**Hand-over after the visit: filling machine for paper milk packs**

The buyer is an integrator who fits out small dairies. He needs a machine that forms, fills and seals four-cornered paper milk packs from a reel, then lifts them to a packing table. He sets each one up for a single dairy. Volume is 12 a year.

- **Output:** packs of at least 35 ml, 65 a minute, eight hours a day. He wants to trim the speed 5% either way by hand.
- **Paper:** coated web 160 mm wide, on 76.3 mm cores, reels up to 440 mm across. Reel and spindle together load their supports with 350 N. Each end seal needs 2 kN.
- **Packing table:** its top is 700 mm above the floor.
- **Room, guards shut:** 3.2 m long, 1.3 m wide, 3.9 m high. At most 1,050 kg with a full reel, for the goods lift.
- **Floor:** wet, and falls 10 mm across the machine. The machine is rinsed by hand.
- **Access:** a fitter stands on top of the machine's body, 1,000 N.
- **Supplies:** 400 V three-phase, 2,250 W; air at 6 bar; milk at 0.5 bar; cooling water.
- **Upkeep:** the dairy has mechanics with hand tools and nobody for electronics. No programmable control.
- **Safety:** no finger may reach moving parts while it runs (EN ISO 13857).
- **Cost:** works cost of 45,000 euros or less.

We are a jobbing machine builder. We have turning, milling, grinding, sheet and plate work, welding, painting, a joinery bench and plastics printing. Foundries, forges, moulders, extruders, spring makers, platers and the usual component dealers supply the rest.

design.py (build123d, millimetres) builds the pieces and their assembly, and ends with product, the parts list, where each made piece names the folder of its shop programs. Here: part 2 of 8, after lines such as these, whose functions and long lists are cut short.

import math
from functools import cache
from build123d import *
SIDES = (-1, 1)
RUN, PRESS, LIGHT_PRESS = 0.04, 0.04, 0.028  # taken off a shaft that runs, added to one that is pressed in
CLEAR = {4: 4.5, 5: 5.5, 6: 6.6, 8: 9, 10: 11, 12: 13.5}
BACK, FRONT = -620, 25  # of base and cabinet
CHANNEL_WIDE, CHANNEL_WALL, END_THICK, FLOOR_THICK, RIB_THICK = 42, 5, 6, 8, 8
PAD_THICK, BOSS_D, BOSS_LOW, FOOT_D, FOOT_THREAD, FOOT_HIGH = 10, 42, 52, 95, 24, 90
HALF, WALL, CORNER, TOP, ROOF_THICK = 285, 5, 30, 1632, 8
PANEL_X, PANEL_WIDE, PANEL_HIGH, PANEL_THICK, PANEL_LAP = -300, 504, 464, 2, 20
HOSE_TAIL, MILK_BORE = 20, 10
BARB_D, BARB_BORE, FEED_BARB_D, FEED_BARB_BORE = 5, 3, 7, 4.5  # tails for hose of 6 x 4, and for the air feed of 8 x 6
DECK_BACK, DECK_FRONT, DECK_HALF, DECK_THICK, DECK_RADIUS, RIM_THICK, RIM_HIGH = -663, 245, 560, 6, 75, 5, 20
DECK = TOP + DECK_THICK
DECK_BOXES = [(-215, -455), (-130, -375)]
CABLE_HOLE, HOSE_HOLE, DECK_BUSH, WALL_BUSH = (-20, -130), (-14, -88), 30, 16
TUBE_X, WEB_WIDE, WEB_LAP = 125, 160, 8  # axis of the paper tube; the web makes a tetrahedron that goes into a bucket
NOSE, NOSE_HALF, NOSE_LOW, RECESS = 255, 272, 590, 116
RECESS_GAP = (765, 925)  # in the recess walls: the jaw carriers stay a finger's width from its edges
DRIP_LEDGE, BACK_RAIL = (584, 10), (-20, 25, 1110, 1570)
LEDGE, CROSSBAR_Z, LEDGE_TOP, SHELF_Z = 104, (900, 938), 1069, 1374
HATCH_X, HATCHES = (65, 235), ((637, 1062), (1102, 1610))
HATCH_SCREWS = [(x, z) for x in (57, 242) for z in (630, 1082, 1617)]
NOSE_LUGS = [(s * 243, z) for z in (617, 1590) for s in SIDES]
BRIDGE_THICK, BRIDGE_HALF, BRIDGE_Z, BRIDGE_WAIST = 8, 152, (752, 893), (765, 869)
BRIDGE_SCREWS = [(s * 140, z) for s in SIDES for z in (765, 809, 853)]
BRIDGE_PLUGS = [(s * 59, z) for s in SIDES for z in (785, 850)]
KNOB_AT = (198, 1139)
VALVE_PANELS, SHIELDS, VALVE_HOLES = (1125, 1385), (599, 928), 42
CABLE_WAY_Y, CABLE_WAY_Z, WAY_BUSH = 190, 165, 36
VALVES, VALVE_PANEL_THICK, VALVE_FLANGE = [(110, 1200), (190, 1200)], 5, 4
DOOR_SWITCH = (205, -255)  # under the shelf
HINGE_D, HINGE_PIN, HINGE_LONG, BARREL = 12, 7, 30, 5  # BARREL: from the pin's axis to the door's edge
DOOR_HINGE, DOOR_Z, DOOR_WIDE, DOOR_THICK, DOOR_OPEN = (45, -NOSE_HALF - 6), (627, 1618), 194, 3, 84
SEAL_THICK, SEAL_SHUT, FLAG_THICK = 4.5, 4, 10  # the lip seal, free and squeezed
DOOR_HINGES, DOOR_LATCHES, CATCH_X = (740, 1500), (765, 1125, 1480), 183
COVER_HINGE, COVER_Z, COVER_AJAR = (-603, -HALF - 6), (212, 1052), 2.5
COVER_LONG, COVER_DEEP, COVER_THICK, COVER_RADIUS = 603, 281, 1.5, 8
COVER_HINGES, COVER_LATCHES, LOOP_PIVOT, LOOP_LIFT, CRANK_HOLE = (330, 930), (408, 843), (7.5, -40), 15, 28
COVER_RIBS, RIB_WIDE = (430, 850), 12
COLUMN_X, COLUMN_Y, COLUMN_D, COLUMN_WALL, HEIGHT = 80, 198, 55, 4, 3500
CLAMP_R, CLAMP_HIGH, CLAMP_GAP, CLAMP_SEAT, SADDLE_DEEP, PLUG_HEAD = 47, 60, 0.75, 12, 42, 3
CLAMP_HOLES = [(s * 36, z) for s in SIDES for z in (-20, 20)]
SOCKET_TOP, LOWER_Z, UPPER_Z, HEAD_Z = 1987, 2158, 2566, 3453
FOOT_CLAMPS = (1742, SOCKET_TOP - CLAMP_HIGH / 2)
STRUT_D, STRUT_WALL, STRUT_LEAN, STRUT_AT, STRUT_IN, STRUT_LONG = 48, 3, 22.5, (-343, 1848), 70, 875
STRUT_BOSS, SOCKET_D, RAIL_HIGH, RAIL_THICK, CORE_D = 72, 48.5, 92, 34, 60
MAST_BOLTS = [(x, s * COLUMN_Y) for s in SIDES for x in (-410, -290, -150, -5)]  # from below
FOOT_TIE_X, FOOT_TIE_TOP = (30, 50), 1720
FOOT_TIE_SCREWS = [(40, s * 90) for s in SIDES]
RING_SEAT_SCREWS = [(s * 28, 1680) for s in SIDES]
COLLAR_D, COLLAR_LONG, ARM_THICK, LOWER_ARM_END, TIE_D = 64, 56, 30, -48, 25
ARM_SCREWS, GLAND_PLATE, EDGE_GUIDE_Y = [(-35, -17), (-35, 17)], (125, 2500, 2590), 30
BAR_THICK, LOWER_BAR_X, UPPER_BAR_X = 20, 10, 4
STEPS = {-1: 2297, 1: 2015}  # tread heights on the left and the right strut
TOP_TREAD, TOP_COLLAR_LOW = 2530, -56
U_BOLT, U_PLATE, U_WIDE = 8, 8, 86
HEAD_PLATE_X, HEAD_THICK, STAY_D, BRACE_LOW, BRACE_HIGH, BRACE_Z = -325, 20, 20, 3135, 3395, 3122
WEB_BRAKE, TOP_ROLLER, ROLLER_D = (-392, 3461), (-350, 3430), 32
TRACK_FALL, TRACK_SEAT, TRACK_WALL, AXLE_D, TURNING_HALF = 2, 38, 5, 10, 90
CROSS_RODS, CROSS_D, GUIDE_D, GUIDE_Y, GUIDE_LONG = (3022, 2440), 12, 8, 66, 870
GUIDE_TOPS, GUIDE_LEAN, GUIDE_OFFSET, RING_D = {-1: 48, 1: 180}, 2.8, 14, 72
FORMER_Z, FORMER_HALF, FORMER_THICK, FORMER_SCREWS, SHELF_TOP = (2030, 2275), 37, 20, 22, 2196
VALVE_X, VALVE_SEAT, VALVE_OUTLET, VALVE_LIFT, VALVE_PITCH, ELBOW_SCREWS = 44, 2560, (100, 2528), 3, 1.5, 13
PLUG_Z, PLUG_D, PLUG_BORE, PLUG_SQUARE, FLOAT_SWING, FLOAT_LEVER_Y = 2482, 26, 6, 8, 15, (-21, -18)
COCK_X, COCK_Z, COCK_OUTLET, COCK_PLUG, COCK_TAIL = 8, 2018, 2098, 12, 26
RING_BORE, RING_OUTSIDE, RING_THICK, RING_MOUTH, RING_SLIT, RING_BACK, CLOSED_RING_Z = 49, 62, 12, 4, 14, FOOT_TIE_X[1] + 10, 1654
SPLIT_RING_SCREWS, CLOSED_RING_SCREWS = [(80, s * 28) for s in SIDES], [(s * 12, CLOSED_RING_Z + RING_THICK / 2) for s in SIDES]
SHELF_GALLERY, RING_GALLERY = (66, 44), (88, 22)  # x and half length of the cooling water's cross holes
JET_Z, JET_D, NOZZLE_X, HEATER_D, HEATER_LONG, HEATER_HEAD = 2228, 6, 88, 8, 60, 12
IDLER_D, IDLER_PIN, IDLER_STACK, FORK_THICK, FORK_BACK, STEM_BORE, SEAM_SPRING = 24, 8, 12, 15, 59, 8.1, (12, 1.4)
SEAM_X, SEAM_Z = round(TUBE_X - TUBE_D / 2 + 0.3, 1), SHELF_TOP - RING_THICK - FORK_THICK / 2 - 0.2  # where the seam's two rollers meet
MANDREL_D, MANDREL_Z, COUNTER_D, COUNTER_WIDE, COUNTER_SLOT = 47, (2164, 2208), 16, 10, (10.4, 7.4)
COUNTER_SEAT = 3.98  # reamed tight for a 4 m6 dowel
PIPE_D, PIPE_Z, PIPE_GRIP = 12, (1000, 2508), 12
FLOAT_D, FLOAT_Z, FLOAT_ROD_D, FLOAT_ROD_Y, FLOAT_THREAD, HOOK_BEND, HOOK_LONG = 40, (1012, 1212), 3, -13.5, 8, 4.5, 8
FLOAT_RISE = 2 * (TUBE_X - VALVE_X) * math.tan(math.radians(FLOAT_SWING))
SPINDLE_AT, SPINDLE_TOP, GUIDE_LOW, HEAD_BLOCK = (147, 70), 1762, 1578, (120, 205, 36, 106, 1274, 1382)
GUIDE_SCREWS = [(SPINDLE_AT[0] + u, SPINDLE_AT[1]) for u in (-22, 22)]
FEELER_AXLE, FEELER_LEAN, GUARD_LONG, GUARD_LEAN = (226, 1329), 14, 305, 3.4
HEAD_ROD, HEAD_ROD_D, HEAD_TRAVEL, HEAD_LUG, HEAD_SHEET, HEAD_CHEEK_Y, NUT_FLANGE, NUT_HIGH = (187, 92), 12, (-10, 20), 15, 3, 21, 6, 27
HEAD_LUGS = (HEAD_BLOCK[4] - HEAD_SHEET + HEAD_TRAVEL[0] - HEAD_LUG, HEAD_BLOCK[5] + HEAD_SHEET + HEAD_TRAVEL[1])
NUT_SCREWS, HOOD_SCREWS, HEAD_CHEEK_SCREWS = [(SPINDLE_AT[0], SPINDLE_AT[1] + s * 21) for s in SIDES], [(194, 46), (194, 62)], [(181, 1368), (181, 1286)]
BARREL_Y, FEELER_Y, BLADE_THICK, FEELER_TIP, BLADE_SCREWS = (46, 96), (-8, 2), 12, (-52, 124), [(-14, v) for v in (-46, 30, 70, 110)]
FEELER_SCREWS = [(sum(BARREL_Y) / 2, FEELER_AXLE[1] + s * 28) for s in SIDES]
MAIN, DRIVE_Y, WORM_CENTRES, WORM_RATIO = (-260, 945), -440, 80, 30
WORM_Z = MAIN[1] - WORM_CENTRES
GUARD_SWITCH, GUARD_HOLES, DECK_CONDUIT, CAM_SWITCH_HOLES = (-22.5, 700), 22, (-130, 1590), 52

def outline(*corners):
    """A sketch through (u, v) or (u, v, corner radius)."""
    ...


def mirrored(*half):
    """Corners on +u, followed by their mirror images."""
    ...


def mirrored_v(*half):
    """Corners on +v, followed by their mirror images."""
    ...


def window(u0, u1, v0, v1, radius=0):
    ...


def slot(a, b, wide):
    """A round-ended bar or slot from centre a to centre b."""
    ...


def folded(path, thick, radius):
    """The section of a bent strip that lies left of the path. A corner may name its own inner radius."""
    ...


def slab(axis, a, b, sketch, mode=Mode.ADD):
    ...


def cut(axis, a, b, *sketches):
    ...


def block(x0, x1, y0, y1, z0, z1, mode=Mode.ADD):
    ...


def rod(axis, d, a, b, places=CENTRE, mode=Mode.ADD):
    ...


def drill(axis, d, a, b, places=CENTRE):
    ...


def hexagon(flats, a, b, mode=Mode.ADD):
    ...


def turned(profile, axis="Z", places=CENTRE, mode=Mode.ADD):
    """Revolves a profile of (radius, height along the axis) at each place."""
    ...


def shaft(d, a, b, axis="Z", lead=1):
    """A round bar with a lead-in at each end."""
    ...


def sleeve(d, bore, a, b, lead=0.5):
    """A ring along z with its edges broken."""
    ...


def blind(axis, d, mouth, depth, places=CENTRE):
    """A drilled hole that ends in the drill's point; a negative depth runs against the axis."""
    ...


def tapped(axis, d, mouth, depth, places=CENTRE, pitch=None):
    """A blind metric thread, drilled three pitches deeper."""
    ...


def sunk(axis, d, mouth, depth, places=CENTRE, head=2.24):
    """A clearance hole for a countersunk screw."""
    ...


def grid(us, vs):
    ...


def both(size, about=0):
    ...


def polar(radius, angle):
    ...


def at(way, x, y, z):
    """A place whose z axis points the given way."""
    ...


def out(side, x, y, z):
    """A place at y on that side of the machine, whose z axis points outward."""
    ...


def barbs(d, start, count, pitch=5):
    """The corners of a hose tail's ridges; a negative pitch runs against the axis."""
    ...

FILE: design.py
# ---- Deck


def make_deck_plate():
    with BuildPart() as p:
        slab("Z", 0, DECK_THICK, window(DECK_BACK, DECK_FRONT, *both(DECK_HALF), DECK_RADIUS))
        drill("Z", 90, 0, DECK_THICK, [(TUBE_X, 0)])
        cut("Z", 0, DECK_THICK, slot(*grid(RING_GALLERY[:1], both(RING_GALLERY[1] + 8)), 22))  # for the closed ring's hoses
        drill("Z", DECK_BUSH, 0, DECK_THICK, [CABLE_HOLE, HOSE_HOLE])
        drill("Z", CLEAR[12], 0, DECK_THICK, MAST_BOLTS + [SPINDLE_AT])
        drill("Z", CLEAR[8], 0, DECK_THICK, FOOT_TIE_SCREWS)
        drill("Z", 6, 0, DECK_THICK, GUIDE_SCREWS)
        drill("Z", 4, 0, DECK_THICK, [(x + u, y) for x, y in DECK_BOXES for u in both(46)])
    return p.part


def make_deck_rim():
    with BuildPart() as p:
        slab("Z", *both(RIM_HIGH / 2), folded([(DECK_BACK, 0), (DECK_BACK, DECK_HALF), (DECK_FRONT, DECK_HALF), (DECK_FRONT, NOSE_HALF + 1)], RIM_THICK, DECK_RADIUS))
    return p.part


def make_deck_bearer():
    with BuildPart() as p:
        slab("X", *both(END_THICK / 2), outline((HALF + 2, 0), (DECK_HALF - 20, 0), (DECK_HALF - 50, -30), (HALF + 2, -30)))
    return p.part


def make_junction_box():
    with BuildPart() as p:
        slab("Z", 0, 4, window(-54, 54, -12, 12, 5))
        slab("Z", 0, 56, window(-37, 37, -37, 37, 10))
        drill("Z", CLEAR[4], 0, 4, grid(both(46), (0,)))
    return p.part


# ---- Front housing


def make_housing_front():
    with BuildPart() as p:
        block(-WALL, 0, *both(NOSE_HALF), NOSE_LOW, TOP)
        cut("X", -WALL, 0, window(*both(RECESS), NOSE_LOW, CROSSBAR_Z[0]))
        cut("X", -WALL, 0, outline(*mirrored((LEDGE, CROSSBAR_Z[1], 4), (LEDGE, LEDGE_TOP), (RECESS, LEDGE_TOP), (RECESS, TOP))))
        drill("X", 22.5, -WALL, 0, [KNOB_AT])
    return p.part


def housing_side():
    block(FRONT, NOSE - WALL, *both(WALL / 2), NOSE_LOW, TOP)
    cut("Y", *both(WALL / 2), *[window(*HATCH_X, *z, 4) for z in HATCHES])


def make_housing_left():
    with BuildPart() as p:
        housing_side()
    return p.part


def make_housing_right():
    with BuildPart() as p:
        housing_side()
        drill("Y", 5, *both(WALL / 2), HATCH_SCREWS)
    return p.part


def make_hatch_cover():
    with BuildPart() as p:
        slab("Y", 0, PANEL_THICK, window(HATCH_X[0] - 15, HATCH_X[1] + 14, DOOR_Z[0] - 5, DOOR_Z[1] + 7, 4))
        drill("Y", CLEAR[5], 0, PANEL_THICK, HATCH_SCREWS)
    return p.part


def make_upper_recess_wall():
    with BuildPart() as p:
        block(FRONT, NOSE - WALL, *both(WALL / 2), RECESS_GAP[1], TOP)
    return p.part


def make_lower_recess_wall():
    with BuildPart() as p:
        block(FRONT, NOSE - WALL, *both(WALL / 2), NOSE_LOW, RECESS_GAP[0])
    return p.part


def make_housing_floor():
    with BuildPart() as p:
        block(FRONT, NOSE - WALL, *both((NOSE_HALF - RECESS) / 2 - WALL), 0, WALL)
        drill("Z", 10, 0, WALL, [(NOSE - 30, 0)])  # drain
    return p.part


def make_housing_shelf():
    with BuildPart() as p:
        block(FRONT + 4, NOSE - WALL, *both((NOSE_HALF - RECESS) / 2 - WALL), 0, WALL)
        drill("Z", 30, 0, WALL, [(NOSE - 50, 0)])
        drill("Z", 4, 0, WALL, grid(both(GUARD_HOLES, DOOR_SWITCH[0]), (DOOR_SWITCH[1] + (NOSE_HALF + RECESS) / 2,)))
    return p.part


def make_housing_lug():
    with BuildPart() as p:
        block(0, PAD_THICK, -14, NOSE_HALF - WALL - NOSE_LUGS[1][0], -15, 15)
        drill("X", 8, 0, PAD_THICK)
    return p.part


def make_valve_panel():
    y = -RECESS - WALL
    with BuildPart() as p:
        slab("Z", 0, 240, folded([(NOSE - 12, y), (FRONT + 0.5, y), (FRONT + 0.5, -226)], VALVE_PANEL_THICK, VALVE_PANEL_THICK))
        drill("Y", 4, y - VALVE_PANEL_THICK, y, [(x, z - VALVE_PANELS[0] + v) for x, z in VALVES for v in both(VALVE_HOLES)])
        drill("X", WAY_BUSH + 12, FRONT, FRONT + 6, [(-CABLE_WAY_Y, CABLE_WAY_Z)])
    return p.part


def make_splash_liner():
    with BuildPart() as p:
        block(FRONT + 6, NOSE - 12, -2, 0, 0, 163)
    return p.part


def make_bridge_pad():
    with BuildPart() as p:  # stands the bridge clear of the open front jaw
        block(0, PAD_THICK, *both(BRIDGE_HALF - BRIDGE_SCREWS[-1][0]), BRIDGE_Z[0], BRIDGE_Z[1] - 14)
        drill("X", 8, 0, PAD_THICK, [(0, z) for y, z in BRIDGE_SCREWS if y > 0])
    return p.part


def make_bridge_plate():
    (low, high), (under, over) = BRIDGE_Z, BRIDGE_WAIST
    with BuildPart() as p:
        slab("X", 0, BRIDGE_THICK, outline(*mirrored((RECESS - 3, under, 3), (RECESS - 3, low, 3), (BRIDGE_HALF, low, 4), (BRIDGE_HALF, high, 14), (RECESS - 3, high, 4), (RECESS - 3, over, 3))))
        drill("X", CLEAR[8], 0, BRIDGE_THICK, BRIDGE_SCREWS)
        drill("X", 8, 0, BRIDGE_THICK, BRIDGE_PLUGS)
        drill("X", 5, 0, BRIDGE_THICK, [(s * y, z) for s in SIDES for y, z in grid((46, 60), (809, 826)) + grid((124, 141), (831,))])
    return p.part


def make_finger_guard():
    top, half = CROSSBAR_Z[0] + 4, RECESS - 4
    with BuildPart() as p:  # shuts the slot over the bridge, behind which the front jaw passes
        slab("Y", *both(half), folded([(2, BRIDGE_WAIST[1]), (2, top), (-PAD_THICK, top)], 2, 2))
    return p.part


def make_drip_ledge():
    low, deep = DRIP_LEDGE
    with BuildPart() as p:
        block(FRONT, FRONT + deep, *both(RECESS), low, NOSE_LOW)
    return p.part


def make_back_rail():
    with BuildPart() as p:
        block(FRONT, FRONT + 5, *BACK_RAIL)
    return p.part


# ---- Doors


def make_hinge_pin():
    r, pin = HINGE_D / 2, (HINGE_PIN - 0.1) / 2
    with BuildPart() as p:
        turned([(0, -HINGE_LONG), (r, -HINGE_LONG), (r, 0), (pin, 0), (pin, 11), (pin - 1, 12), (0, 12)])
    return p.part


def make_hinge_barrel():
    with BuildPart() as p:
        rod("Z", HINGE_D - 1, 0, HINGE_LONG)
        blind("Z", HINGE_PIN, 0, 15)
        block(BARREL, HINGE_D, *both(HINGE_D), 0, HINGE_LONG, Mode.SUBTRACT)
    return p.part

DOOR = Pos(*DOOR_HINGE, 0) * Rot(0, 0, -DOOR_OPEN)
COVER = Pos(*COVER_HINGE, 0) * Rot(0, 0, -COVER_AJAR)
DOOR_SKIN = (HINGE_D / 2 - SEAL_SHUT - DOOR_THICK, HINGE_D / 2 - SEAL_SHUT)


def make_side_door():
    with BuildPart() as p:
        block(BARREL, BARREL + DOOR_WIDE, *DOOR_SKIN, *DOOR_Z)
        cut("Y", *DOOR_SKIN, *[window(0, BARREL + 2, z - HINGE_LONG - 15, z) for z in DOOR_HINGES])
        drill("Y", 8, *DOOR_SKIN, [(CATCH_X, z) for z in DOOR_LATCHES])
    return p.part


def make_door_seal():
    def inset(by):
        return window(BARREL + 3 + by, BARREL + DOOR_WIDE - by, DOOR_Z[0] + by, DOOR_Z[1] - by, 12 - by)
    with BuildPart() as p:  # a C section whose free lip gives way to 40 N on the door
        slab("Y", 0, SEAL_THICK, inset(0))
        cut("Y", 0, SEAL_THICK, inset(9))
        cut("Y", 1, SEAL_THICK - 0.8, inset(1))
    return p.part

CATCH = "miniature quarter-turn latch M8 with slotted spindle"
CATCHES = [DOOR * at("+Y", CATCH_X, DOOR_SKIN[1], z) for z in DOOR_LATCHES]


def make_door_catch():
    with BuildPart() as p:
        turned([(2.55, -6), (4, -6), (4, 0), (5, 0), (5, SEAL_SHUT + WALL), (2.55, SEAL_SHUT + WALL)])
    return p.part


def make_catch_tongue():
    grip = SEAL_SHUT + WALL + 0.05
    with BuildPart() as p:  # hangs down; a quarter turn puts it behind the housing's wall
        turned([(0, -8), (3.3, -8), (3.3, -6.05), (2.5, -6.05), (2.5, grip), (0, grip)])
        slab("Z", grip, grip + 2.5, slot((0, 0), (0, 13), 8))
        cut("Y", 4, 17, *[outline((s * 1.5, grip), (s * 4, grip), (s * 4, grip + 1.5)) for s in SIDES])  # lead-ins, which draw the door in
        block(-0.5, 0.5, -4, 4, -8, -7, Mode.SUBTRACT)
    return p.part


def make_switch_flag():
    with BuildPart() as p:  # comes within 2 mm of a guard switch
        block(-15, 15, -7, 7, 0, FLAG_THICK)
    return p.part

FLAGS = [DOOR * at("+Y", DOOR_SWITCH[0] - DOOR_HINGE[0], DOOR_SKIN[1], SHELF_Z - 9), COVER * at("-X", COVER_LONG - COVER_THICK, -3, GUARD_SWITCH[1])]

COVER_PLAN = [(BARREL, 3), (BARREL, -COVER_DEEP), (COVER_LONG, -COVER_DEEP), (COVER_LONG, 6)]


def make_drive_cover():
    with BuildPart() as p:
        slab("Z", *COVER_Z, folded(COVER_PLAN, COVER_THICK, COVER_RADIUS))
        cut("X", BARREL, BARREL + COVER_THICK, *[window(-8, 8, z - HINGE_LONG - 15, z) for z in COVER_HINGES])
        drill("X", CRANK_HOLE, COVER_LONG - COVER_THICK, COVER_LONG, [(DRIVE_Y - COVER_HINGE[1], WORM_Z)])  # for the hand crank
    return p.part


def make_cover_end():
    back, front, deep = BARREL + COVER_THICK, COVER_LONG - COVER_THICK, COVER_THICK - COVER_DEEP
    with BuildPart() as p:
        slab("Z", 0, COVER_THICK, outline((back, 3), (back, deep, COVER_RADIUS), (front, deep, COVER_RADIUS), (front, 3)))
    return p.part


def make_cover_rib():
    with BuildPart() as p:
        block(BARREL + 15, COVER_LONG - 15, COVER_THICK - COVER_DEEP, COVER_THICK - COVER_DEEP + 4, *both(RIB_WIDE / 2))
    return p.part

LATCH = "weld-on toggle latch 70"
LATCHES = [COVER * Pos(COVER_LONG, 0, z) for z in COVER_LATCHES]


def make_cover_latch():
    with BuildPart() as p:
        block(0, 2, -70, -20, -13, 13)
        slab("Z", -8, 8, outline((2, -55), (2, -28), (13, -28, 4), (13, -60), (18, -82), (15, -83), (9, -58)))
        drill("Z", 3, -8, 8, [LOOP_PIVOT])
    return p.part


def make_latch_loop():
    reach = -LOOP_PIVOT[1]
    with BuildPart() as p:
        slab("X", -1.5, 1.5, outline(*mirrored_v((-3, 12), (reach + 2, 12, 5))))
        cut("X", -1.5, 1.5, outline(*mirrored_v((-3, 8.5), (reach - 1.5, 8.5, 2))))
        rod("Z", 2.9, -9, 9)
    return p.part


def make_latch_keeper():
    with BuildPart() as p:
        slab("Z", -6, 6, outline((1.5, 0), (13, 0), (13, -2.5), (5.5, -2.5), (5.5, -7.6), (10, -7.6), (10, -10.5), (6, -14), (1.5, -14)))
    return p.part


@cache
def snap_bush(d, wall, shut=False):
    r, behind = d / 2 - 0.03, -wall - 0.1
    with BuildPart() as p:
        turned([(r - 1.2, behind - 3), (r - 0.4, behind - 3), (r + 0.35, behind), (r, behind), (r, 0), (r + 2.5, 0), (r + 2.5, 1.5), (r - 0.4, 1.5), (r - 1.2, 0.7)])
        if shut:
            rod("Z", d, 0, 1.5)
    return p.part


# ---- Mast

STRUT = Pos(STRUT_AT[0], 0, STRUT_AT[1]) * Rot(0, STRUT_LEAN, 0)


def on_strut(side, z):
    """The place on a strut's axis at that height."""
    return Pos(0, side * COLUMN_Y, 0) * STRUT * Pos(0, 0, (z - STRUT_AT[1]) / math.cos(math.radians(STRUT_LEAN)))


def on_column(side, z):
    return Pos(COLUMN_X, side * COLUMN_Y, z)

FOOT_STRUT = Pos(-COLUMN_X, 0, -DECK) * STRUT

CLAMPS = [on_column(s, z) for z in (*FOOT_CLAMPS, LOWER_Z, UPPER_Z, HEAD_Z) for s in SIDES]


def mast_foot_body(stock=0):
    """The mast foot's outside, parted on y = 0. Stock stands on the sole and on the column socket's end."""
    high, (x, _, z) = SOCKET_TOP - DECK, FOOT_STRUT.position
    web = outline((x - 75, -stock), (-20, -stock), (-20, high - 14), (-52, high - 40, 15), (-95, RAIL_HIGH, 22), (x - 4, RAIL_HIGH, 18), (x + 28, z - 24), (x - 4, z - 24))
    with BuildPart() as p:
        rod("Z", 2 * CLAMP_R, -stock, high + stock)
        block(-60, 60, *both(CLAMP_R - 1), -stock, high + stock, Mode.INTERSECT)  # two flats for the vises
        with BuildSketch(FOOT_STRUT * Plane.YZ.location):
            Polygon((0, 8), (STRUT_BOSS / 2, -4), (STRUT_BOSS / 2, -300), (0, -300), align=None)
        revolve(axis=Axis(FOOT_STRUT))
        split(bisect_by=Plane.XY.offset(-stock))
        extrude(Plane.XZ * web, RAIL_THICK / 2, both=True, taper=2)
        fillet([e for e in p.edges(Select.NEW) if e.length > 100], 3)
    return p.part


def make_mast_foot():
    high, half = SOCKET_TOP - DECK, CLAMP_HIGH / 2
    with BuildPart() as p:
        add(mast_foot_body(3))
        block(-600, 60, -60, 60, -5, 0, Mode.SUBTRACT)
        block(-60, 60, -60, 60, high, high + 5, Mode.SUBTRACT)
        with BuildSketch(FOOT_STRUT * Plane.YZ.location):
            Polygon((0, 10), (SOCKET_D / 2, 10), (SOCKET_D / 2, -STRUT_IN), (0, -STRUT_IN - 0.3 * SOCKET_D), align=None)
        revolve(axis=Axis(FOOT_STRUT), mode=Mode.SUBTRACT)
        low, top = (z - DECK for z in FOOT_CLAMPS)
        drill("Z", COLUMN_D, 0, high)
        for a, b in ((0, low - half + 10), (low + half - 10, top - half + 10)):
            drill("Z", CORE_D, a, b)  # cored relief
        for z in (low, top):
            block(-CLAMP_GAP, 60, -60, 60, z - half - 0.5, z + half + 0.5, Mode.SUBTRACT)
            tapped("X", 8, -CLAMP_GAP, -16, [(y, z + v) for y, v in CLAMP_HOLES])
        tapped("Z", 12, 0, 24, [(x - COLUMN_X, 0) for x, y in MAST_BOLTS if y > 0])
        drill("Y", 8, *both(STRUT_BOSS), [((FOOT_STRUT * Pos(0, 0, -35)).position.X, (FOOT_STRUT * Pos(0, 0, -35)).position.Z)])
    return p.part


def make_foot_tie():
    half = COLUMN_Y - 37
    with BuildPart() as p:
        slab("X", *FOOT_TIE_X, outline(*mirrored((half, DECK), (half, 1830), (half - 8, 1830), (half - 42, FOOT_TIE_TOP, 25))))
        tapped("Z", 8, DECK, 18, FOOT_TIE_SCREWS)
        drill("X", 6, *FOOT_TIE_X, RING_SEAT_SCREWS)
    return p.part


def make_ring_seat():
    with BuildPart() as p:  # takes the closed forming ring
        block(0, 10, -42, 42, DECK + 5, FOOT_TIE_TOP)
        cut("X", 0, 10, slot((0, 1680), (0, 1700), 12))
        sunk("X", 6, 10, -10, RING_SEAT_SCREWS)
        sunk("X", 6, 0, 10, CLOSED_RING_SCREWS)
    return p.part


def make_column():
    with BuildPart() as p:
        rod("Z", COLUMN_D, 0, HEIGHT - PLUG_HEAD - DECK)
        drill("Z", COLUMN_D - 2 * COLUMN_WALL, 0, HEIGHT - PLUG_HEAD - DECK)
    return p.part


def make_column_plug():
    r, q = COLUMN_D / 2, COLUMN_D / 2 - COLUMN_WALL + PRESS
    with BuildPart() as p:
        turned([(0, 0), (q - 3, 0), (q - 3, -14), (q - 1, -14), (q, -13), (q, 0), (r, 0), (r, PLUG_HEAD - 1), (r - 1, PLUG_HEAD), (0, PLUG_HEAD)])
    return p.part


def make_strut():
    with BuildPart() as p:
        rod("Z", STRUT_D, -STRUT_IN, STRUT_LONG - STRUT_IN)
        drill("Z", STRUT_D - 2 * STRUT_WALL, -STRUT_IN, STRUT_LONG - STRUT_IN)
    return p.part


def make_clamp_cap():
    with BuildPart() as p:
        rod("Z", 2 * CLAMP_R, *both(CLAMP_HIGH / 2))
        drill("Z", COLUMN_D, *both(CLAMP_HIGH / 2))
        split(bisect_by=Plane.YZ.offset(CLAMP_GAP))
        drill("X", CLEAR[8], 0, CLAMP_SEAT, CLAMP_HOLES)
        cut("X", CLAMP_SEAT, CLAMP_R, *[slot((y, z), (1.4 * y, z), 14) for y, z in CLAMP_HOLES])
    return p.part


def make_clamp_saddle():
    half = CLAMP_R + 1
    with BuildPart() as p:
        slab("Z", *both(CLAMP_HIGH / 2), outline(*mirrored_v((-CLAMP_GAP, half), (-SADDLE_DEEP, half, 16))))
        drill("Z", COLUMN_D, *both(CLAMP_HIGH / 2))
        tapped("X", 8, -CLAMP_GAP, -16, CLAMP_HOLES)
    return p.part


def strut_collar(low):
    with BuildPart() as p:
        sleeve(COLLAR_D, STRUT_D + 0.2, low, COLLAR_LONG / 2)
        drill("Y", 8, 0, COLLAR_D, [(0, z) for z in both(14)])
    return p.part


def make_strut_collar():
    return strut_collar(-COLLAR_LONG / 2)


def make_top_collar():
    return strut_collar(TOP_COLLAR_LOW)


def collar_face(z):
    """Where a level bar at that height meets the front of a strut collar."""
    return on_strut(1, z).position.X + COLLAR_D / 2 / math.cos(math.radians(STRUT_LEAN))


def make_lower_arm():
    with BuildPart() as p:
        block(LOWER_ARM_END, COLUMN_X - SADDLE_DEEP, *both(ARM_THICK / 2), *both(CLAMP_HIGH / 2))
        tapped("Z", 8, -CLAMP_HIGH / 2, 15, [(COCK_X, 0)])
        drill("Y", 6, *both(ARM_THICK / 2), ARM_SCREWS)
    return p.part


def make_strut_tie():
    with BuildPart() as p:
        rod("X", TIE_D, collar_face(LOWER_Z) - 20, LOWER_ARM_END)
        split(bisect_by=Plane((collar_face(LOWER_Z), 0, 0), z_dir=(math.cos(math.radians(STRUT_LEAN)), 0, -math.sin(math.radians(STRUT_LEAN)))))
    return p.part


def make_upper_arm():
    half, rake = CLAMP_HIGH / 2, CLAMP_HIGH / 2 * math.tan(math.radians(STRUT_LEAN))
    with BuildPart() as p:
        slab("Y", *both(ARM_THICK / 2), outline((collar_face(UPPER_Z) - rake, -half), (COLUMN_X - SADDLE_DEEP, -half), (COLUMN_X - SADDLE_DEEP, half), (collar_face(UPPER_Z) + rake, half)))
    return p.part


def crossbar():
    block(0, BAR_THICK, *both(COLUMN_Y - ARM_THICK / 2), *both(CLAMP_HIGH / 2))


def make_lower_crossbar():
    with BuildPart() as p:
        crossbar()
        drill("X", 8, 0, BAR_THICK, grid(both(FORMER_SCREWS), (0,)))
        drill("X", STEM_BORE, 0, BAR_THICK, [(0, SEAM_Z - LOWER_Z)])
    return p.part

GLAND_SCREWS = [(GLAND_PLATE[0], z) for z in both(14, UPPER_Z)]


def make_upper_crossbar():
    with BuildPart() as p:
        crossbar()
        drill("X", 6, 0, BAR_THICK, [(y, z - UPPER_Z) for y, z in GLAND_SCREWS])
    return p.part


def make_gland_plate():
    y, low, high = GLAND_PLATE
    with BuildPart() as p:
        slab("X", 0, 6, window(*both(14, y), low, high, 4))
        drill("X", CLEAR[6], 0, 6, GLAND_SCREWS)
        drill("X", 16, 0, 6, [(y, low + 17)])
    return p.part

COLLAR_BACK = COLLAR_D / 2 / math.cos(math.radians(STRUT_LEAN))
TREAD_AT = Pos(on_strut(-1, TOP_TREAD).position)


def make_top_tread():
    with BuildPart() as p:  # coped half round its collar, and welded above and below
        slab("Z", 0, PAD_THICK, outline(*mirrored_v((-4, 42), (-55, 50, 20), (-185, 50, 45))))
        drill("Z", COLLAR_D, 0, PAD_THICK, [(COLLAR_D / 2 - COLLAR_BACK, 0)])
    return p.part


def make_tread_gusset():
    lean, top = math.tan(math.radians(STRUT_LEAN)), PAD_THICK + 40
    with BuildPart() as p:
        slab("Y", -4, 4, outline((PAD_THICK * lean - COLLAR_BACK, PAD_THICK), (top * lean - COLLAR_BACK, top), (top * lean - COLLAR_BACK - 5, top), (-75, PAD_THICK + 4), (-75, PAD_THICK)))
    return p.part

STEP_AT = [on_strut(s, z - 30) for s, z in STEPS.items()]


def u_legs(d):
    return both((d + U_BOLT) / 2)


def u_plate(d, high):
    """A plate that a U-bolt draws against the back of a tube of diameter d."""
    block(-d / 2 - U_PLATE, -d / 2, *both(U_WIDE / 2), *high)
    drill("X", CLEAR[U_BOLT], -d / 2 - U_PLATE, -d / 2, grid(u_legs(d), (0,)))


def u_bolt(d):
    with BuildPart() as p:
        Torus((d + U_BOLT) / 2, U_BOLT / 2)
        split(bisect_by=Plane.YZ)
        rod("X", U_BOLT, -d / 2 - 20, 0, grid(u_legs(d), (0,)))
    return p.part


def make_step_plate():
    with BuildPart() as p:
        u_plate(STRUT_D, (-50, 26))
    return p.part

STEP_TOP = Pos(-STRUT_D / 2 - U_PLATE, 0, 18) * Rot(0, -STRUT_LEAN, 0)


def make_step_tread():
    with BuildPart() as p:
        slab("Z", 0, 5, outline(*mirrored_v((0, 36), (-85, 36, 10))))
    return p.part


def make_step_gusset():
    with BuildPart() as p:
        slab("Y", -2.5, 2.5, outline((0, 0), (-72, 0), (-72, -4), polar(64, -92 - STRUT_LEAN), polar(64, -90 - STRUT_LEAN)))
    return p.part


def make_head_plate():
    with BuildPart() as p:
        slab("Y", *both(HEAD_THICK / 2), outline((HEAD_PLATE_X, 3372, 6), (HEAD_PLATE_X, 3484, 6), (-412, 3478, 8), (-412, 3418, 8)))
        drill("Y", 12, *both(HEAD_THICK / 2), [WEB_BRAKE])
        drill("Y", 10, *both(HEAD_THICK / 2), [TOP_ROLLER])
        drill("Z", 6, 3380, TOP_ROLLER[1], [(TOP_ROLLER[0], 0)])
    return p.part


def make_head_stay():
    with BuildPart() as p:
        rod("X", STAY_D, HEAD_PLATE_X, COLUMN_X - SADDLE_DEEP)
    return p.part

BRACE_RUN = COLUMN_X - COLUMN_D / 2 - U_PLATE - HEAD_PLATE_X
BRACE_FALL = math.degrees(math.atan2(BRACE_HIGH - BRACE_LOW, BRACE_RUN))


def make_head_brace():
    long, normal = math.hypot(BRACE_RUN, BRACE_HIGH - BRACE_LOW), (polar(1, BRACE_FALL)[0], 0, polar(1, BRACE_FALL)[1])
    with BuildPart() as p:
        rod("X", STAY_D, -20, long + 20)
        split(bisect_by=Plane((0, 0, 0), z_dir=normal))
        split(bisect_by=Plane((long, 0, 0), z_dir=normal), keep=Keep.BOTTOM)
    return p.part


def make_brace_plate():
    with BuildPart() as p:
        u_plate(COLUMN_D, (-12, 32))
    return p.part

TRACKS = [Pos(COLUMN_X + 22, s * (COLUMN_Y - CLAMP_R - 1), HEAD_Z - 35) * Rot(0, -TRACK_FALL, 0) for s in SIDES]


def make_roller_track():
    with BuildPart() as p:  # the turning roller's axle lies on it between two stops, whose set screws square it to the web
        slab("X", -55, 55, outline((0, 0), (25, 0), (25, 5), (5, 5), (5, 50), (0, 50)))
    return p.part


def make_track_stop():
    with BuildPart() as p:
        block(-5, 5, -6, 6, 0, 10)
        drill("X", 6, -5, 5, [(0, AXLE_D / 2)])
    return p.part

HEAD_INSIDE = COLUMN_Y - HEAD_THICK / 2


def make_web_brake():
    r, q, end = 13, (12 - RUN) / 2, HEAD_INSIDE - 0.3
    with BuildPart() as p:  # the web is threaded through the slot; turning the bar sets the drag
        turned([(0, -end - 60), (q - 0.5, -end - 60), (q, -end - 59.5), (q, -end), (r, -end), (r, end), (q, end), (q, end + 33), (q - 0.5, end + 33.5), (0, end + 33.5)], "Y")
        cut("X", -r, r, slot((-end + 25, 0), (end - 25, 0), 10))
        drill("Z", 6, -r, r, [(0, -end - 50)])
    return p.part


def make_brake_handle():
    with BuildPart() as p:
        turned([(0, 8), (2.5, 8), (3 + LIGHT_PRESS / 2, 7.5), (3 + LIGHT_PRESS / 2, -6), (5, -6), (5, -74), (4, -75), (0, -75)])
    return p.part


def make_friction_ring():
    with BuildPart() as p:
        rod("Z", 24, 0, 3)
        drill("Z", 12.5, 0, 3)
    return p.part


def set_collar(bore, d, long):
    with BuildPart() as p:
        sleeve(d, bore, 0, long)
        drill("X", 6, 0, d, [(0, long / 2)])
    return p.part


def collar_screw(bore, long, screw=8):
    return at("+X", (bore - RUN) / 2 + screw, 0, long / 2)

BRAKE_COLLARS = [out(s, WEB_BRAKE[0], COLUMN_Y + HEAD_THICK / 2 + 2.6, WEB_BRAKE[1]) * Rot(0, 0, 180) for s in SIDES]


def make_roller_axle():
    with BuildPart() as p:  # ground k5, for two 6000 bearings
        shaft(10, *both(COLUMN_Y + HEAD_THICK / 2), "Y", 0.5)
    return p.part


def web_roller(end):
    r, seat = ROLLER_D / 2, 12.995  # M7, for a 6000 bearing
    with BuildPart() as p:
        turned(mirrored_v((r - 4, end - 8), (seat, end - 8), (seat, end), (r, end)), "Y")
    return p.part


def make_top_roller():
    return web_roller(HEAD_INSIDE - 3)


def make_turning_roller():
    return web_roller(TURNING_HALF)  # turns the web down, plumb over the tube's front


def make_turning_axle():
    with BuildPart() as p:  # ground k5, for two 6000 bearings
        shaft(AXLE_D, *both(TRACKS[1].position.Y - TRACK_WALL - 0.5), "Y", 0.5)
    return p.part


def make_roller_flange():
    with BuildPart() as p:
        sleeve(44, ROLLER_D + 0.1, 0, 6)
    return p.part


TURNING = Pos((TRACKS[1] * Pos(TRACK_SEAT, -TRACKS[1].position.Y, TRACK_WALL + AXLE_D / 2)).position)
AXLE_SEATS = [c * Pos(TRACK_SEAT, -s * 17, TRACK_WALL) for c, s in zip(TRACKS, SIDES)]


def ring(d, bore, long):
    with BuildPart() as p:
        rod("Z", d, 0, long)
        drill("Z", bore, 0, long)
    return p.part

ROLLER_BEARINGS = [out(s, TOP_ROLLER[0], HEAD_INSIDE - 11, TOP_ROLLER[1]) for s in SIDES] + [TURNING * out(s, 0, TURNING_HALF - 8, 0) for s in SIDES]


def make_column_ring():
    with BuildPart() as p:
        sleeve(RING_D, COLUMN_D + 0.2, -7, 7)
        drill("X", 6, 0, RING_D)
    return p.part


def make_cross_rod():
    with BuildPart() as p:
        rod("Y", CROSS_D, *both(COLUMN_Y - RING_D / 2))
    return p.part

GUIDE_REACH = (GUIDE_OFFSET, GUIDE_OFFSET + round((CROSS_RODS[0] - CROSS_RODS[1]) * math.sin(math.radians(GUIDE_LEAN)), 2))


def on_cross_rod(side, k):
    return Pos(COLUMN_X, side * GUIDE_Y, CROSS_RODS[k]) * Rot(0, -GUIDE_LEAN, 0)


def rod_clamp(reach):
    with BuildPart() as p:
        block(-14, reach + 12, -8, 8, -15, 15)
        drill("Y", CROSS_D + 0.1, -8, 8)
        drill("Z", GUIDE_D + 0.1, -15, 15, [(reach, 0)])
        drill("Z", 6, 0, 15)
        drill("X", 6, reach, reach + 12)
    return p.part


def make_short_rod_clamp():
    return rod_clamp(GUIDE_REACH[0])


def make_long_rod_clamp():
    return rod_clamp(GUIDE_REACH[1])


def make_guide_rod():
    with BuildPart() as p:  # the two keep the curling web's edges apart until it has passed the valve
        rod("Z", GUIDE_D, -GUIDE_LONG, 0)
    return p.part

EDGE_GUIDES = [out(s, COLUMN_X, EDGE_GUIDE_Y, CROSS_RODS[1]) for s in SIDES]

FORMER_X = LOWER_BAR_X + BAR_THICK
FORMER_FACE, HEATER_AT = FORMER_X + FORMER_THICK, at("-X", FORMER_X, 0, JET_Z)


def make_seam_heater_bar():
    (low, high), middle = FORMER_Z, FORMER_THICK / 2
    with BuildPart() as p:  # the air heater is screwed in from behind by its cold end
        slab("X", 0, FORMER_THICK, outline(*mirrored((FORMER_HALF, low, 4), (FORMER_HALF, SHELF_TOP + 30), (20, high, 6))))
        cut("X", FORMER_THICK - 8, FORMER_THICK, slot((0, low - 8), (0, LOWER_Z - CLAMP_HIGH / 2), 8))
        sunk("X", 8, FORMER_THICK, -FORMER_THICK, grid(both(FORMER_SCREWS), (LOWER_Z,)))
        drill("X", SEAM_SPRING[0] + 1, 0, FORMER_THICK, [(0, SEAM_Z)])
        drill("X", 12, 0, FORMER_THICK, [(0, JET_Z)])
        tapped("Y", 8, FORMER_HALF, -14, [(middle, SHELF_TOP + 14)])
    return p.part


def make_seam_nozzle():
    low, high = SHELF_TOP + RING_THICK + 4, FORMER_Z[1] - 4
    with BuildPart() as p:  # keeps the web's edges off the air heater, which passes through it without touching
        slab("Y", -6, 6, outline((FORMER_FACE, low), (NOZZLE_X, low, 4), (NOZZLE_X, high, 21), (FORMER_FACE, high)))
        drill("X", HEATER_D + 1, FORMER_FACE, NOZZLE_X, [(0, JET_Z)])
    return p.part


def make_seam_element():
    with BuildPart() as p:  # the air runs through its coil, and blows between the web's edges just before they close, to melt their coating
        shaft(HEATER_D, -HEATER_LONG, 0, lead=0.4)
        rod("Z", 12, -10, 0)
        hexagon(17, 0, HEATER_HEAD)
        drill("Z", JET_D, -HEATER_LONG, 0)
        drill("Z", 5, 0, HEATER_HEAD)
    return p.part


@cache
def studding(d, long):
    with BuildPart() as p:
        rod("Z", d, -long, 0)
    return p.part

def cartridge(d, long):
    with BuildPart() as p:
        shaft(d, -long, 0, lead=0.4)
    return p.part


def gallery(x, half, z):
    """A cross hole for cooling water, tapped for an elbow at each end."""
    drill("Y", 4.2, -half, half, [(x, z)])
    for side in SIDES:
        drill("Y", 5, side * half, side * (half - 6), [(x, z)])


def make_ring_shelf():
    half = SHELF_GALLERY[1]
    with BuildPart() as p:  # carries the split ring, and keeps it cool under the hot air
        slab("Z", -RING_THICK, 0, outline(*mirrored_v((FORMER_FACE, FORMER_HALF), (FORMER_FACE + 7, half), (82, half, 10), (108, 22))))
        drill("Z", RING_BORE + 2, -RING_THICK, 0, [(TUBE_X, 0)])
        cut("Z", -RING_THICK, 0, window(74, TUBE_X, *both(RING_SLIT / 2), 2))
        drill("Z", 6, -RING_THICK, 0, SPLIT_RING_SCREWS)
        gallery(*SHELF_GALLERY, -RING_THICK / 2)
    return p.part


def make_ball_knob():
    with BuildPart() as p:
        rod("Z", 8, -12, 0)
        rod("Z", 12, 0, 14)
        with Locations((0, 0, 24)):
            Sphere(13)
    return p.part


def make_valve_shelf():
    back = UPPER_BAR_X + BAR_THICK
    with BuildPart() as p:
        slab("Z", -8, 0, outline(*mirrored_v((back, 58), (108, 58, 20))))
        drill("Z", 25, -8, 0, [(VALVE_X, 0)])
        drill("Z", CLEAR[6], -8, 0, grid((VALVE_X,), both(32)))
    return p.part


STOP_VALVE = "dairy stop valve DN 10 with handwheel and capped rinsing port"
VALVE_FLOOR = VALVE_OUTLET[1] - VALVE_SEAT - 8


def make_product_valve():
    reach, level = VALVE_OUTLET[0] - VALVE_X, VALVE_OUTLET[1] - VALVE_SEAT
    with BuildPart() as p:  # milk rises through the seat and leaves forward
        turned([(0, 20), (10, 20), (12, 18), (12, -8), (15, -8), (15, -42), (12, -46), (12, -52), (8, -52), (8, -60), (0, -60)])
        slab("Z", -18, -8, slot((0, -32), (0, 32), 20))
        turned([(0, 0), (11, 0), (11, 24), (18, 28), (18, reach), (0, reach)], "X", [(0, level)])
        turned([(0, 0), (10, 0), (10, 34), (16, 34), (16, 56, 3), (0, 56)], "Y", [(reach - 16, level)])
        drill("Z", MILK_BORE, -60, VALVE_FLOOR)
        drill("Z", 18, VALVE_FLOOR, level + 8)
        drill("Z", 12, level, 20)
        drill("X", MILK_BORE, 0, reach, [(0, level)])
        drill("Y", 8, 0, 46, [(reach - 16, level)])
        drill("X", 4, reach - 8, reach, grid(both(ELBOW_SCREWS), (level,)))
        drill("Z", 6, -18, -8, grid((0,), both(32)))
    return p.part


def make_valve_wheel():
    with BuildPart() as p:  # with its spindle, drawn open: two turns set it on the seat
        rod("Z", 12, VALVE_FLOOR + VALVE_LIFT, 28)
        turned([(0, 28), (15, 28), (19, 41), (50, 48, 2), (50, 55, 2), (25, 58), (21, 72, 8), (4, 73), (4, 80), (0, 80)])
        drill("Z", 12, 40, 60, [polar(53, 30 * k) for k in range(12)])
    return p.part


BALANCED_VALVE = "rotary float valve DN 6, stainless, with PTFE-sealed square stem"
PLUG_AT = Pos(VALVE_X, 0, PLUG_Z)


def plug_ways(bore, back, up):
    """The angled way through a float valve, from behind to the top."""
    drill("X", bore, -back, 0)
    drill("Z", bore, 0, up)
    drill("Y", bore + 2, *both(bore / 2 + 1))


def make_float_valve():
    top = VALVE_SEAT - 52 - PLUG_Z
    with BuildPart() as p:
        shaft(PLUG_D + 12, -16, 16, "Y", 2)
        hexagon(22, 0, top)
        turned([(0, 0), (6, 0), (6, -25), *barbs(13, -25, 3, -5), (0, -40)], "X")
        drill("Y", PLUG_D, -10, 10)
        drill("Y", 12, -16, 0)
        drill("Z", 16, top - 8, top)
        plug_ways(PLUG_BORE, 40, top)
    return p.part


def stem_square(play=0):
    return Rot(0, 0, -FLOAT_SWING) * window(*both(PLUG_SQUARE / 2 + play), *both(PLUG_SQUARE / 2 + play))


def make_float_plug():
    end, shoulder = FLOAT_LEVER_Y
    with BuildPart() as p:  # drawn open, as with an empty tube; the risen float has turned it shut
        rod("Y", PLUG_D - RUN, *both(10 - RUN))
        rod("Y", 12 - RUN, shoulder, 0)
        slab("Y", end + 0.2, shoulder, stem_square())
        drill("Y", 5, end, end + 11)
        plug_ways(PLUG_BORE, PLUG_D, PLUG_D)
    return p.part


def make_float_lever():
    reach, lean = TUBE_X - VALVE_X, Rot(0, 0, -FLOAT_SWING)
    with BuildPart() as p:
        slab("Y", *FLOAT_LEVER_Y, lean * outline(*mirrored_v((-12, 12, 9), (14, 12, 9), (44, 6, 20), (66, 12, 14), (reach + 17, 4, 3))))
        cut("Y", *FLOAT_LEVER_Y, stem_square(0.05), lean * slot((reach - 1, 0), (reach + 4, 0), FLOAT_ROD_D + 0.25))
    return p.part


COCK = "angle plug cock for 6 air hose, with sprung plug and ball lever, on an M8 stand pipe"
COCK_AT = Pos(COCK_X, -COLUMN_Y, COCK_Z)
COCK_TOP = LOWER_Z - CLAMP_HIGH / 2 - COCK_Z


def make_air_cock():
    outlet = COCK_OUTLET - COCK_Z
    with BuildPart() as p:  # sets the seam heater's air, which enters at the plug and leaves at the head of the stand pipe
        turned([(0, -10), (9, -10), (12, -7), (12, 7), (9, 10), (6, 10), (6, 15), (0, 15)], "X")
        turned([(0, 0), (5, 0), (5, COCK_TOP), (4, COCK_TOP), (4, COCK_TOP + 12), (0, COCK_TOP + 12)])
        for low, high in ((13, 24), (outlet - 26, outlet - 16), (outlet - 8, outlet + 8), (COCK_TOP - 6, COCK_TOP)):
            hexagon(17, low, high)
        turned([(0, 0), (5.5, 0), (5.5, COCK_TAIL - 10), *barbs(BARB_D, COCK_TAIL - 10, 2), (0, COCK_TAIL)], "Y", [(0, 0), (0, outlet)])
        drill("X", COCK_PLUG, -7, 7)
        drill("X", 8, -10, 0)
        drill("Z", 5, 0, outlet + 3)
        drill("Y", BARB_BORE, 0, COCK_TAIL, [(0, 0), (0, outlet)])
    return p.part


def make_cock_lever():
    with BuildPart() as p:  # hanging down it is open; a quarter turn outward shuts it
        turned([(0, -34), (2.5, -34), (2.5, -23), (7, -23), (7, -10.1), (4 - RUN / 2, -10.1), (4 - RUN / 2, RUN - 7), ((COCK_PLUG - RUN) / 2, RUN - 7), ((COCK_PLUG - RUN) / 2, 7 - RUN), (0, 7 - RUN)], "X")
        rod("Z", 6, -34, 0, [(-17, 0)])
        with Locations((-17, 0, -43)):
            Sphere(13)
        drill("Z", 5, -3, COCK_PLUG)
        drill("Y", 4, 0, COCK_PLUG)
    return p.part


# ---- Forming, seaming and filling


def ring_blank(holder, holes=()):
    """A ring on the tube's axis, in one with its holder."""
    with BuildPart() as p:
        rod("Z", RING_OUTSIDE, 0, RING_THICK, [(TUBE_X, 0)])
        slab("Z", 0, RING_THICK, outline(*mirrored_v(*holder)))
        drill("Z", RING_BORE, 0, RING_THICK, [(TUBE_X, 0)])
        if holes:
            drill("Z", CLEAR[6], 0, RING_THICK, holes)
    return p.part


def bell_mouth():
    r, low = RING_BORE / 2, RING_THICK - RING_MOUTH
    turned([(0, low), (r, low), (r + RING_MOUTH, RING_THICK), (0, RING_THICK)], "Z", [(TUBE_X, 0)], Mode.SUBTRACT)


def split_ring_blank():
    return ring_blank([(70, 38, 6), (90, 38, 10), (TUBE_X, 28)], SPLIT_RING_SCREWS)


def closed_ring_blank():
    return ring_blank([(RING_BACK, RING_GALLERY[1]), (TUBE_X, RING_GALLERY[1])])


def make_split_ring():
    blank = split_ring_blank()
    with BuildPart() as p:  # rolls the web round the mandrel; its edges lap in the slit
        add(blank)
        bell_mouth()
        block(FORMER_FACE, TUBE_X, *both(RING_SLIT / 2), 0, RING_THICK, Mode.SUBTRACT)
    return p.part


def make_closed_ring():
    blank = closed_ring_blank()
    with BuildPart() as p:  # sizes the tube and chills its seam
        add(blank)
        bell_mouth()
        tapped("X", 6, RING_BACK, 18, [(y, z - CLOSED_RING_Z) for y, z in CLOSED_RING_SCREWS])
        gallery(*RING_GALLERY, RING_THICK / 2)
    return p.part


def elbow_at(spot, way, toward):
    """A hose elbow that stands out one way, its hose leaving toward another."""
    return Plane(spot, x_dir=Vector(toward).cross(Vector(way)), z_dir=way).location


SHELF_ELBOWS = [elbow_at((SHELF_GALLERY[0], s * SHELF_GALLERY[1], SHELF_TOP - RING_THICK / 2), (0, s, 0), (-1, 0, 0.1)) for s in SIDES]
RING_ELBOWS = [elbow_at((RING_GALLERY[0], s * RING_GALLERY[1], CLOSED_RING_Z + RING_THICK / 2), (0, s, 0), (0, 0, -1)) for s in SIDES]
HEATER_ELBOW = elbow_at((FORMER_X - HEATER_HEAD, 0, JET_Z), (-1, 0, 0), (0, -1, 0))
SEAM_ROLLER = at("-Y", SEAM_X - IDLER_D / 2, IDLER_STACK / 2, SEAM_Z)
SEAM_SPRINGS = [(at("+X", FORMER_X, 0, SEAM_Z), FORK_BACK - FORMER_X)]
SEAM_LIFT, STEM_LONG = 4, 50


def make_seam_fork():
    side, x = IDLER_STACK / 2, SEAM_ROLLER.position.X
    root, heel = x - IDLER_D / 2 - 3, FORMER_FACE + SEAM_LIFT
    with BuildPart() as p:  # slides under the shelf, which keeps it level; the spring presses its roller on the hot overlap with 25 N
        slab("Z", *both(FORK_THICK / 2), outline((FORK_BACK, -10), (root, -10, 2), (root, side), (x + 8, side), (x + 8, side + 12, 3), (heel, side + 12), (heel, side + 2), (FORK_BACK, side + 2)))
        drill("X", 6, FORK_BACK, root)
        drill("Y", 6, side, side + 12, [(x, 0)])
    return p.part


def make_seam_spring():
    return coil(*SEAM_SPRING, SEAM_SPRINGS[0][1])


COUNTER_AT = SEAM_X + COUNTER_D / 2 - TUBE_X
MANDREL_SCREW = sum(MANDREL_Z) / 2


def mandrel_blank():
    (low, high), r = MANDREL_Z, MANDREL_D / 2
    with BuildPart() as p:
        turned([(0, low), (r - 1, low), (r, low + 1), (r, high - 6), (r - 3, high), (0, high)])
        drill("Z", PIPE_D + 0.2, low, high)
    return p.part


def make_mandrel():
    (low, high), (wide, floor) = MANDREL_Z, COUNTER_SLOT
    with BuildPart() as p:  # keeps the tube round in the split ring and carries the counter roller, whose slot vents the tube
        add(mandrel_blank())
        block(-MANDREL_D, -floor, *both(wide / 2), low, high, Mode.SUBTRACT)
        drill("Y", COUNTER_SEAT, *both(MANDREL_D), [(COUNTER_AT, SEAM_Z)])
        drill("Z", FLOAT_ROD_D + 0.5, low, high, [(0, FLOAT_ROD_Y)])
        drill("X", 6, 0, MANDREL_D, [(0, MANDREL_SCREW)])
    return p.part


def make_counter_roller():
    with BuildPart() as p:  # backs the overlap from inside the tube
        shaft(COUNTER_D, *both(COUNTER_WIDE / 2), lead=0.5)
        drill("Z", 4.1, *both(COUNTER_WIDE / 2))
    return p.part


def make_filling_pipe():
    with BuildPart() as p:  # ends under the milk's level, over the jaws; 4 litres a minute run in it at 0.85 m/s
        rod("Z", PIPE_D, *PIPE_Z)
        drill("Z", MILK_BORE, *PIPE_Z)
    return p.part


def make_pipe_elbow():
    face, seat = VALVE_OUTLET[0] - TUBE_X, PIPE_Z[1] - VALVE_OUTLET[1]
    with BuildPart() as p:  # the nut swages a ferrule onto the pipe
        shaft(18, seat, 10, lead=3)
        rod("X", 16, face, 0)
        slab("X", face, face + 4, slot(*grid(both(ELBOW_SCREWS - 3), (0,)), 18))
        hexagon(19, seat - PIPE_GRIP, seat)
        drill("Z", PIPE_D, seat - PIPE_GRIP, seat)
        drill("Z", MILK_BORE + 1, seat, 6)
        drill("X", MILK_BORE, face, 0)
        drill("X", CLEAR[4], face, face + 4, grid(both(ELBOW_SCREWS), (0,)))
    return p.part

def make_float():
    (low, high), r, q = FLOAT_Z, FLOAT_D / 2, PIPE_D / 2 + 0.15
    with BuildPart() as p:  # hollow; it displaces 230 g of milk, and weighs 130 g with its rod and lever
        turned([(q, low), (r, low, 8), (r, high, 3), (q, high)])
        drill("Z", FLOAT_ROD_D, high - FLOAT_THREAD - 2, high, [(0, FLOAT_ROD_Y)])
    return p.part


FLOAT_ROD_LOW = FLOAT_Z[1] - FLOAT_THREAD
FLOAT_ROD_LONG = PLUG_Z - FLOAT_RISE / 2 - HOOK_BEND - FLOAT_ROD_LOW
FLOAT_STOPS = [Pos(TUBE_X, 0, z) for z in (FLOAT_Z[0] - 10, FLOAT_Z[1] + FLOAT_RISE)]


def make_float_rod():
    top = FLOAT_ROD_LONG + HOOK_BEND
    with BuildPart() as p:  # its hook runs in the float lever's slot
        with BuildLine(Plane.YZ) as path:
            FilletPolyline((0, 0), (0, top), (-HOOK_BEND - HOOK_LONG, top), radius=HOOK_BEND)
        with BuildSketch():
            Circle(FLOAT_ROD_D / 2)
        sweep(path=path.wire())
    return p.part


# ---- Roller head in the recess


def make_spindle_guide():
    with BuildPart() as p:
        block(-35, 35, -35, 40, GUIDE_LOW, TOP)
        drill("Z", 12.2, GUIDE_LOW, TOP)
        drill("Z", CLEAR[6], GUIDE_LOW, TOP, [(x - SPINDLE_AT[0], 0) for x, _ in GUIDE_SCREWS])
    return p.part


def make_spindle_pillar():
    with BuildPart() as p:
        sleeve(24, 13, 0, 82)
    return p.part


def make_spindle_wheel():
    with BuildPart() as p:
        shaft(52, 0, 14)
        drill("Z", 12, 0, 14)
    return p.part


def make_roller_head():
    x0, x1, y0, y1, z0, z1 = HEAD_BLOCK
    with BuildPart() as p:  # slides on the head rod; the spindle sets its height
        block(*HEAD_BLOCK)
        drill("Z", HEAD_ROD_D, z0, z1, [HEAD_ROD])
        blind("Z", 13, z1, -46, [SPINDLE_AT])
        tapped("Z", 4, z1, -12, NUT_SCREWS)
        tapped("Z", 6, z1, -16, HOOD_SCREWS)
        tapped("Y", 6, y0, 12, HEAD_CHEEK_SCREWS)
        tapped("X", 6, x1, -16, FEELER_SCREWS)
        tapped("Z", 6, z0, 12, grid((x1 - 20, x1 - 60), (72,)))
    return p.part


def make_head_lug():
    with BuildPart() as p:  # one over the head and one under it: they hold its rod and end its travel
        slab("Z", 0, HEAD_LUG, outline(*mirrored((13, -13, 4), (13, RECESS - HEAD_ROD[1]))))
        drill("Z", HEAD_ROD_D + 0.2, 0, HEAD_LUG)
        drill("X", 6, 0, 13, [(0, HEAD_LUG / 2)])
    return p.part


def make_head_rod():
    with BuildPart() as p:
        shaft(HEAD_ROD_D - RUN, HEAD_LUGS[0], HEAD_LUGS[1] + HEAD_LUG)
    return p.part


def make_head_hood():
    x0, _, y0, y1, _, z1 = HEAD_BLOCK
    front, left = FEELER_AXLE[0] + 4, FEELER_Y[1] + 3
    with BuildPart() as p:  # keeps drips off the feeler's bearing and switch
        slab("Y", left, y1, folded([(x0, z1), (front, z1), (front, FEELER_AXLE[1] + 21)], HEAD_SHEET, HEAD_SHEET))
        cut("Z", z1, z1 + HEAD_SHEET, outline((x0, left), (168, left), (146, y0, 12), (x0, y0)))
        drill("Z", 14, z1, z1 + HEAD_SHEET, [SPINDLE_AT, HEAD_ROD])
        drill("Z", CLEAR[4], z1, z1 + HEAD_SHEET, NUT_SCREWS)
        drill("Z", CLEAR[6], z1, z1 + HEAD_SHEET, HOOD_SCREWS)
    return p.part


HOOD_TOP = HEAD_BLOCK[5] + HEAD_SHEET


def make_head_nut():
    with BuildPart() as p:
        turned([(6, 0), (27, 0), (27, NUT_FLANGE), (16, NUT_FLANGE), (16, NUT_HIGH - 1), (15, NUT_HIGH), (6, NUT_HIGH)])
        drill("Z", CLEAR[4], 0, NUT_FLANGE, [(0, y - SPINDLE_AT[1]) for _, y in NUT_SCREWS])
    return p.part


FEELER_ARM = Pos(FEELER_AXLE[0], 0, FEELER_AXLE[1]) * Rot(0, -FEELER_LEAN, 0)
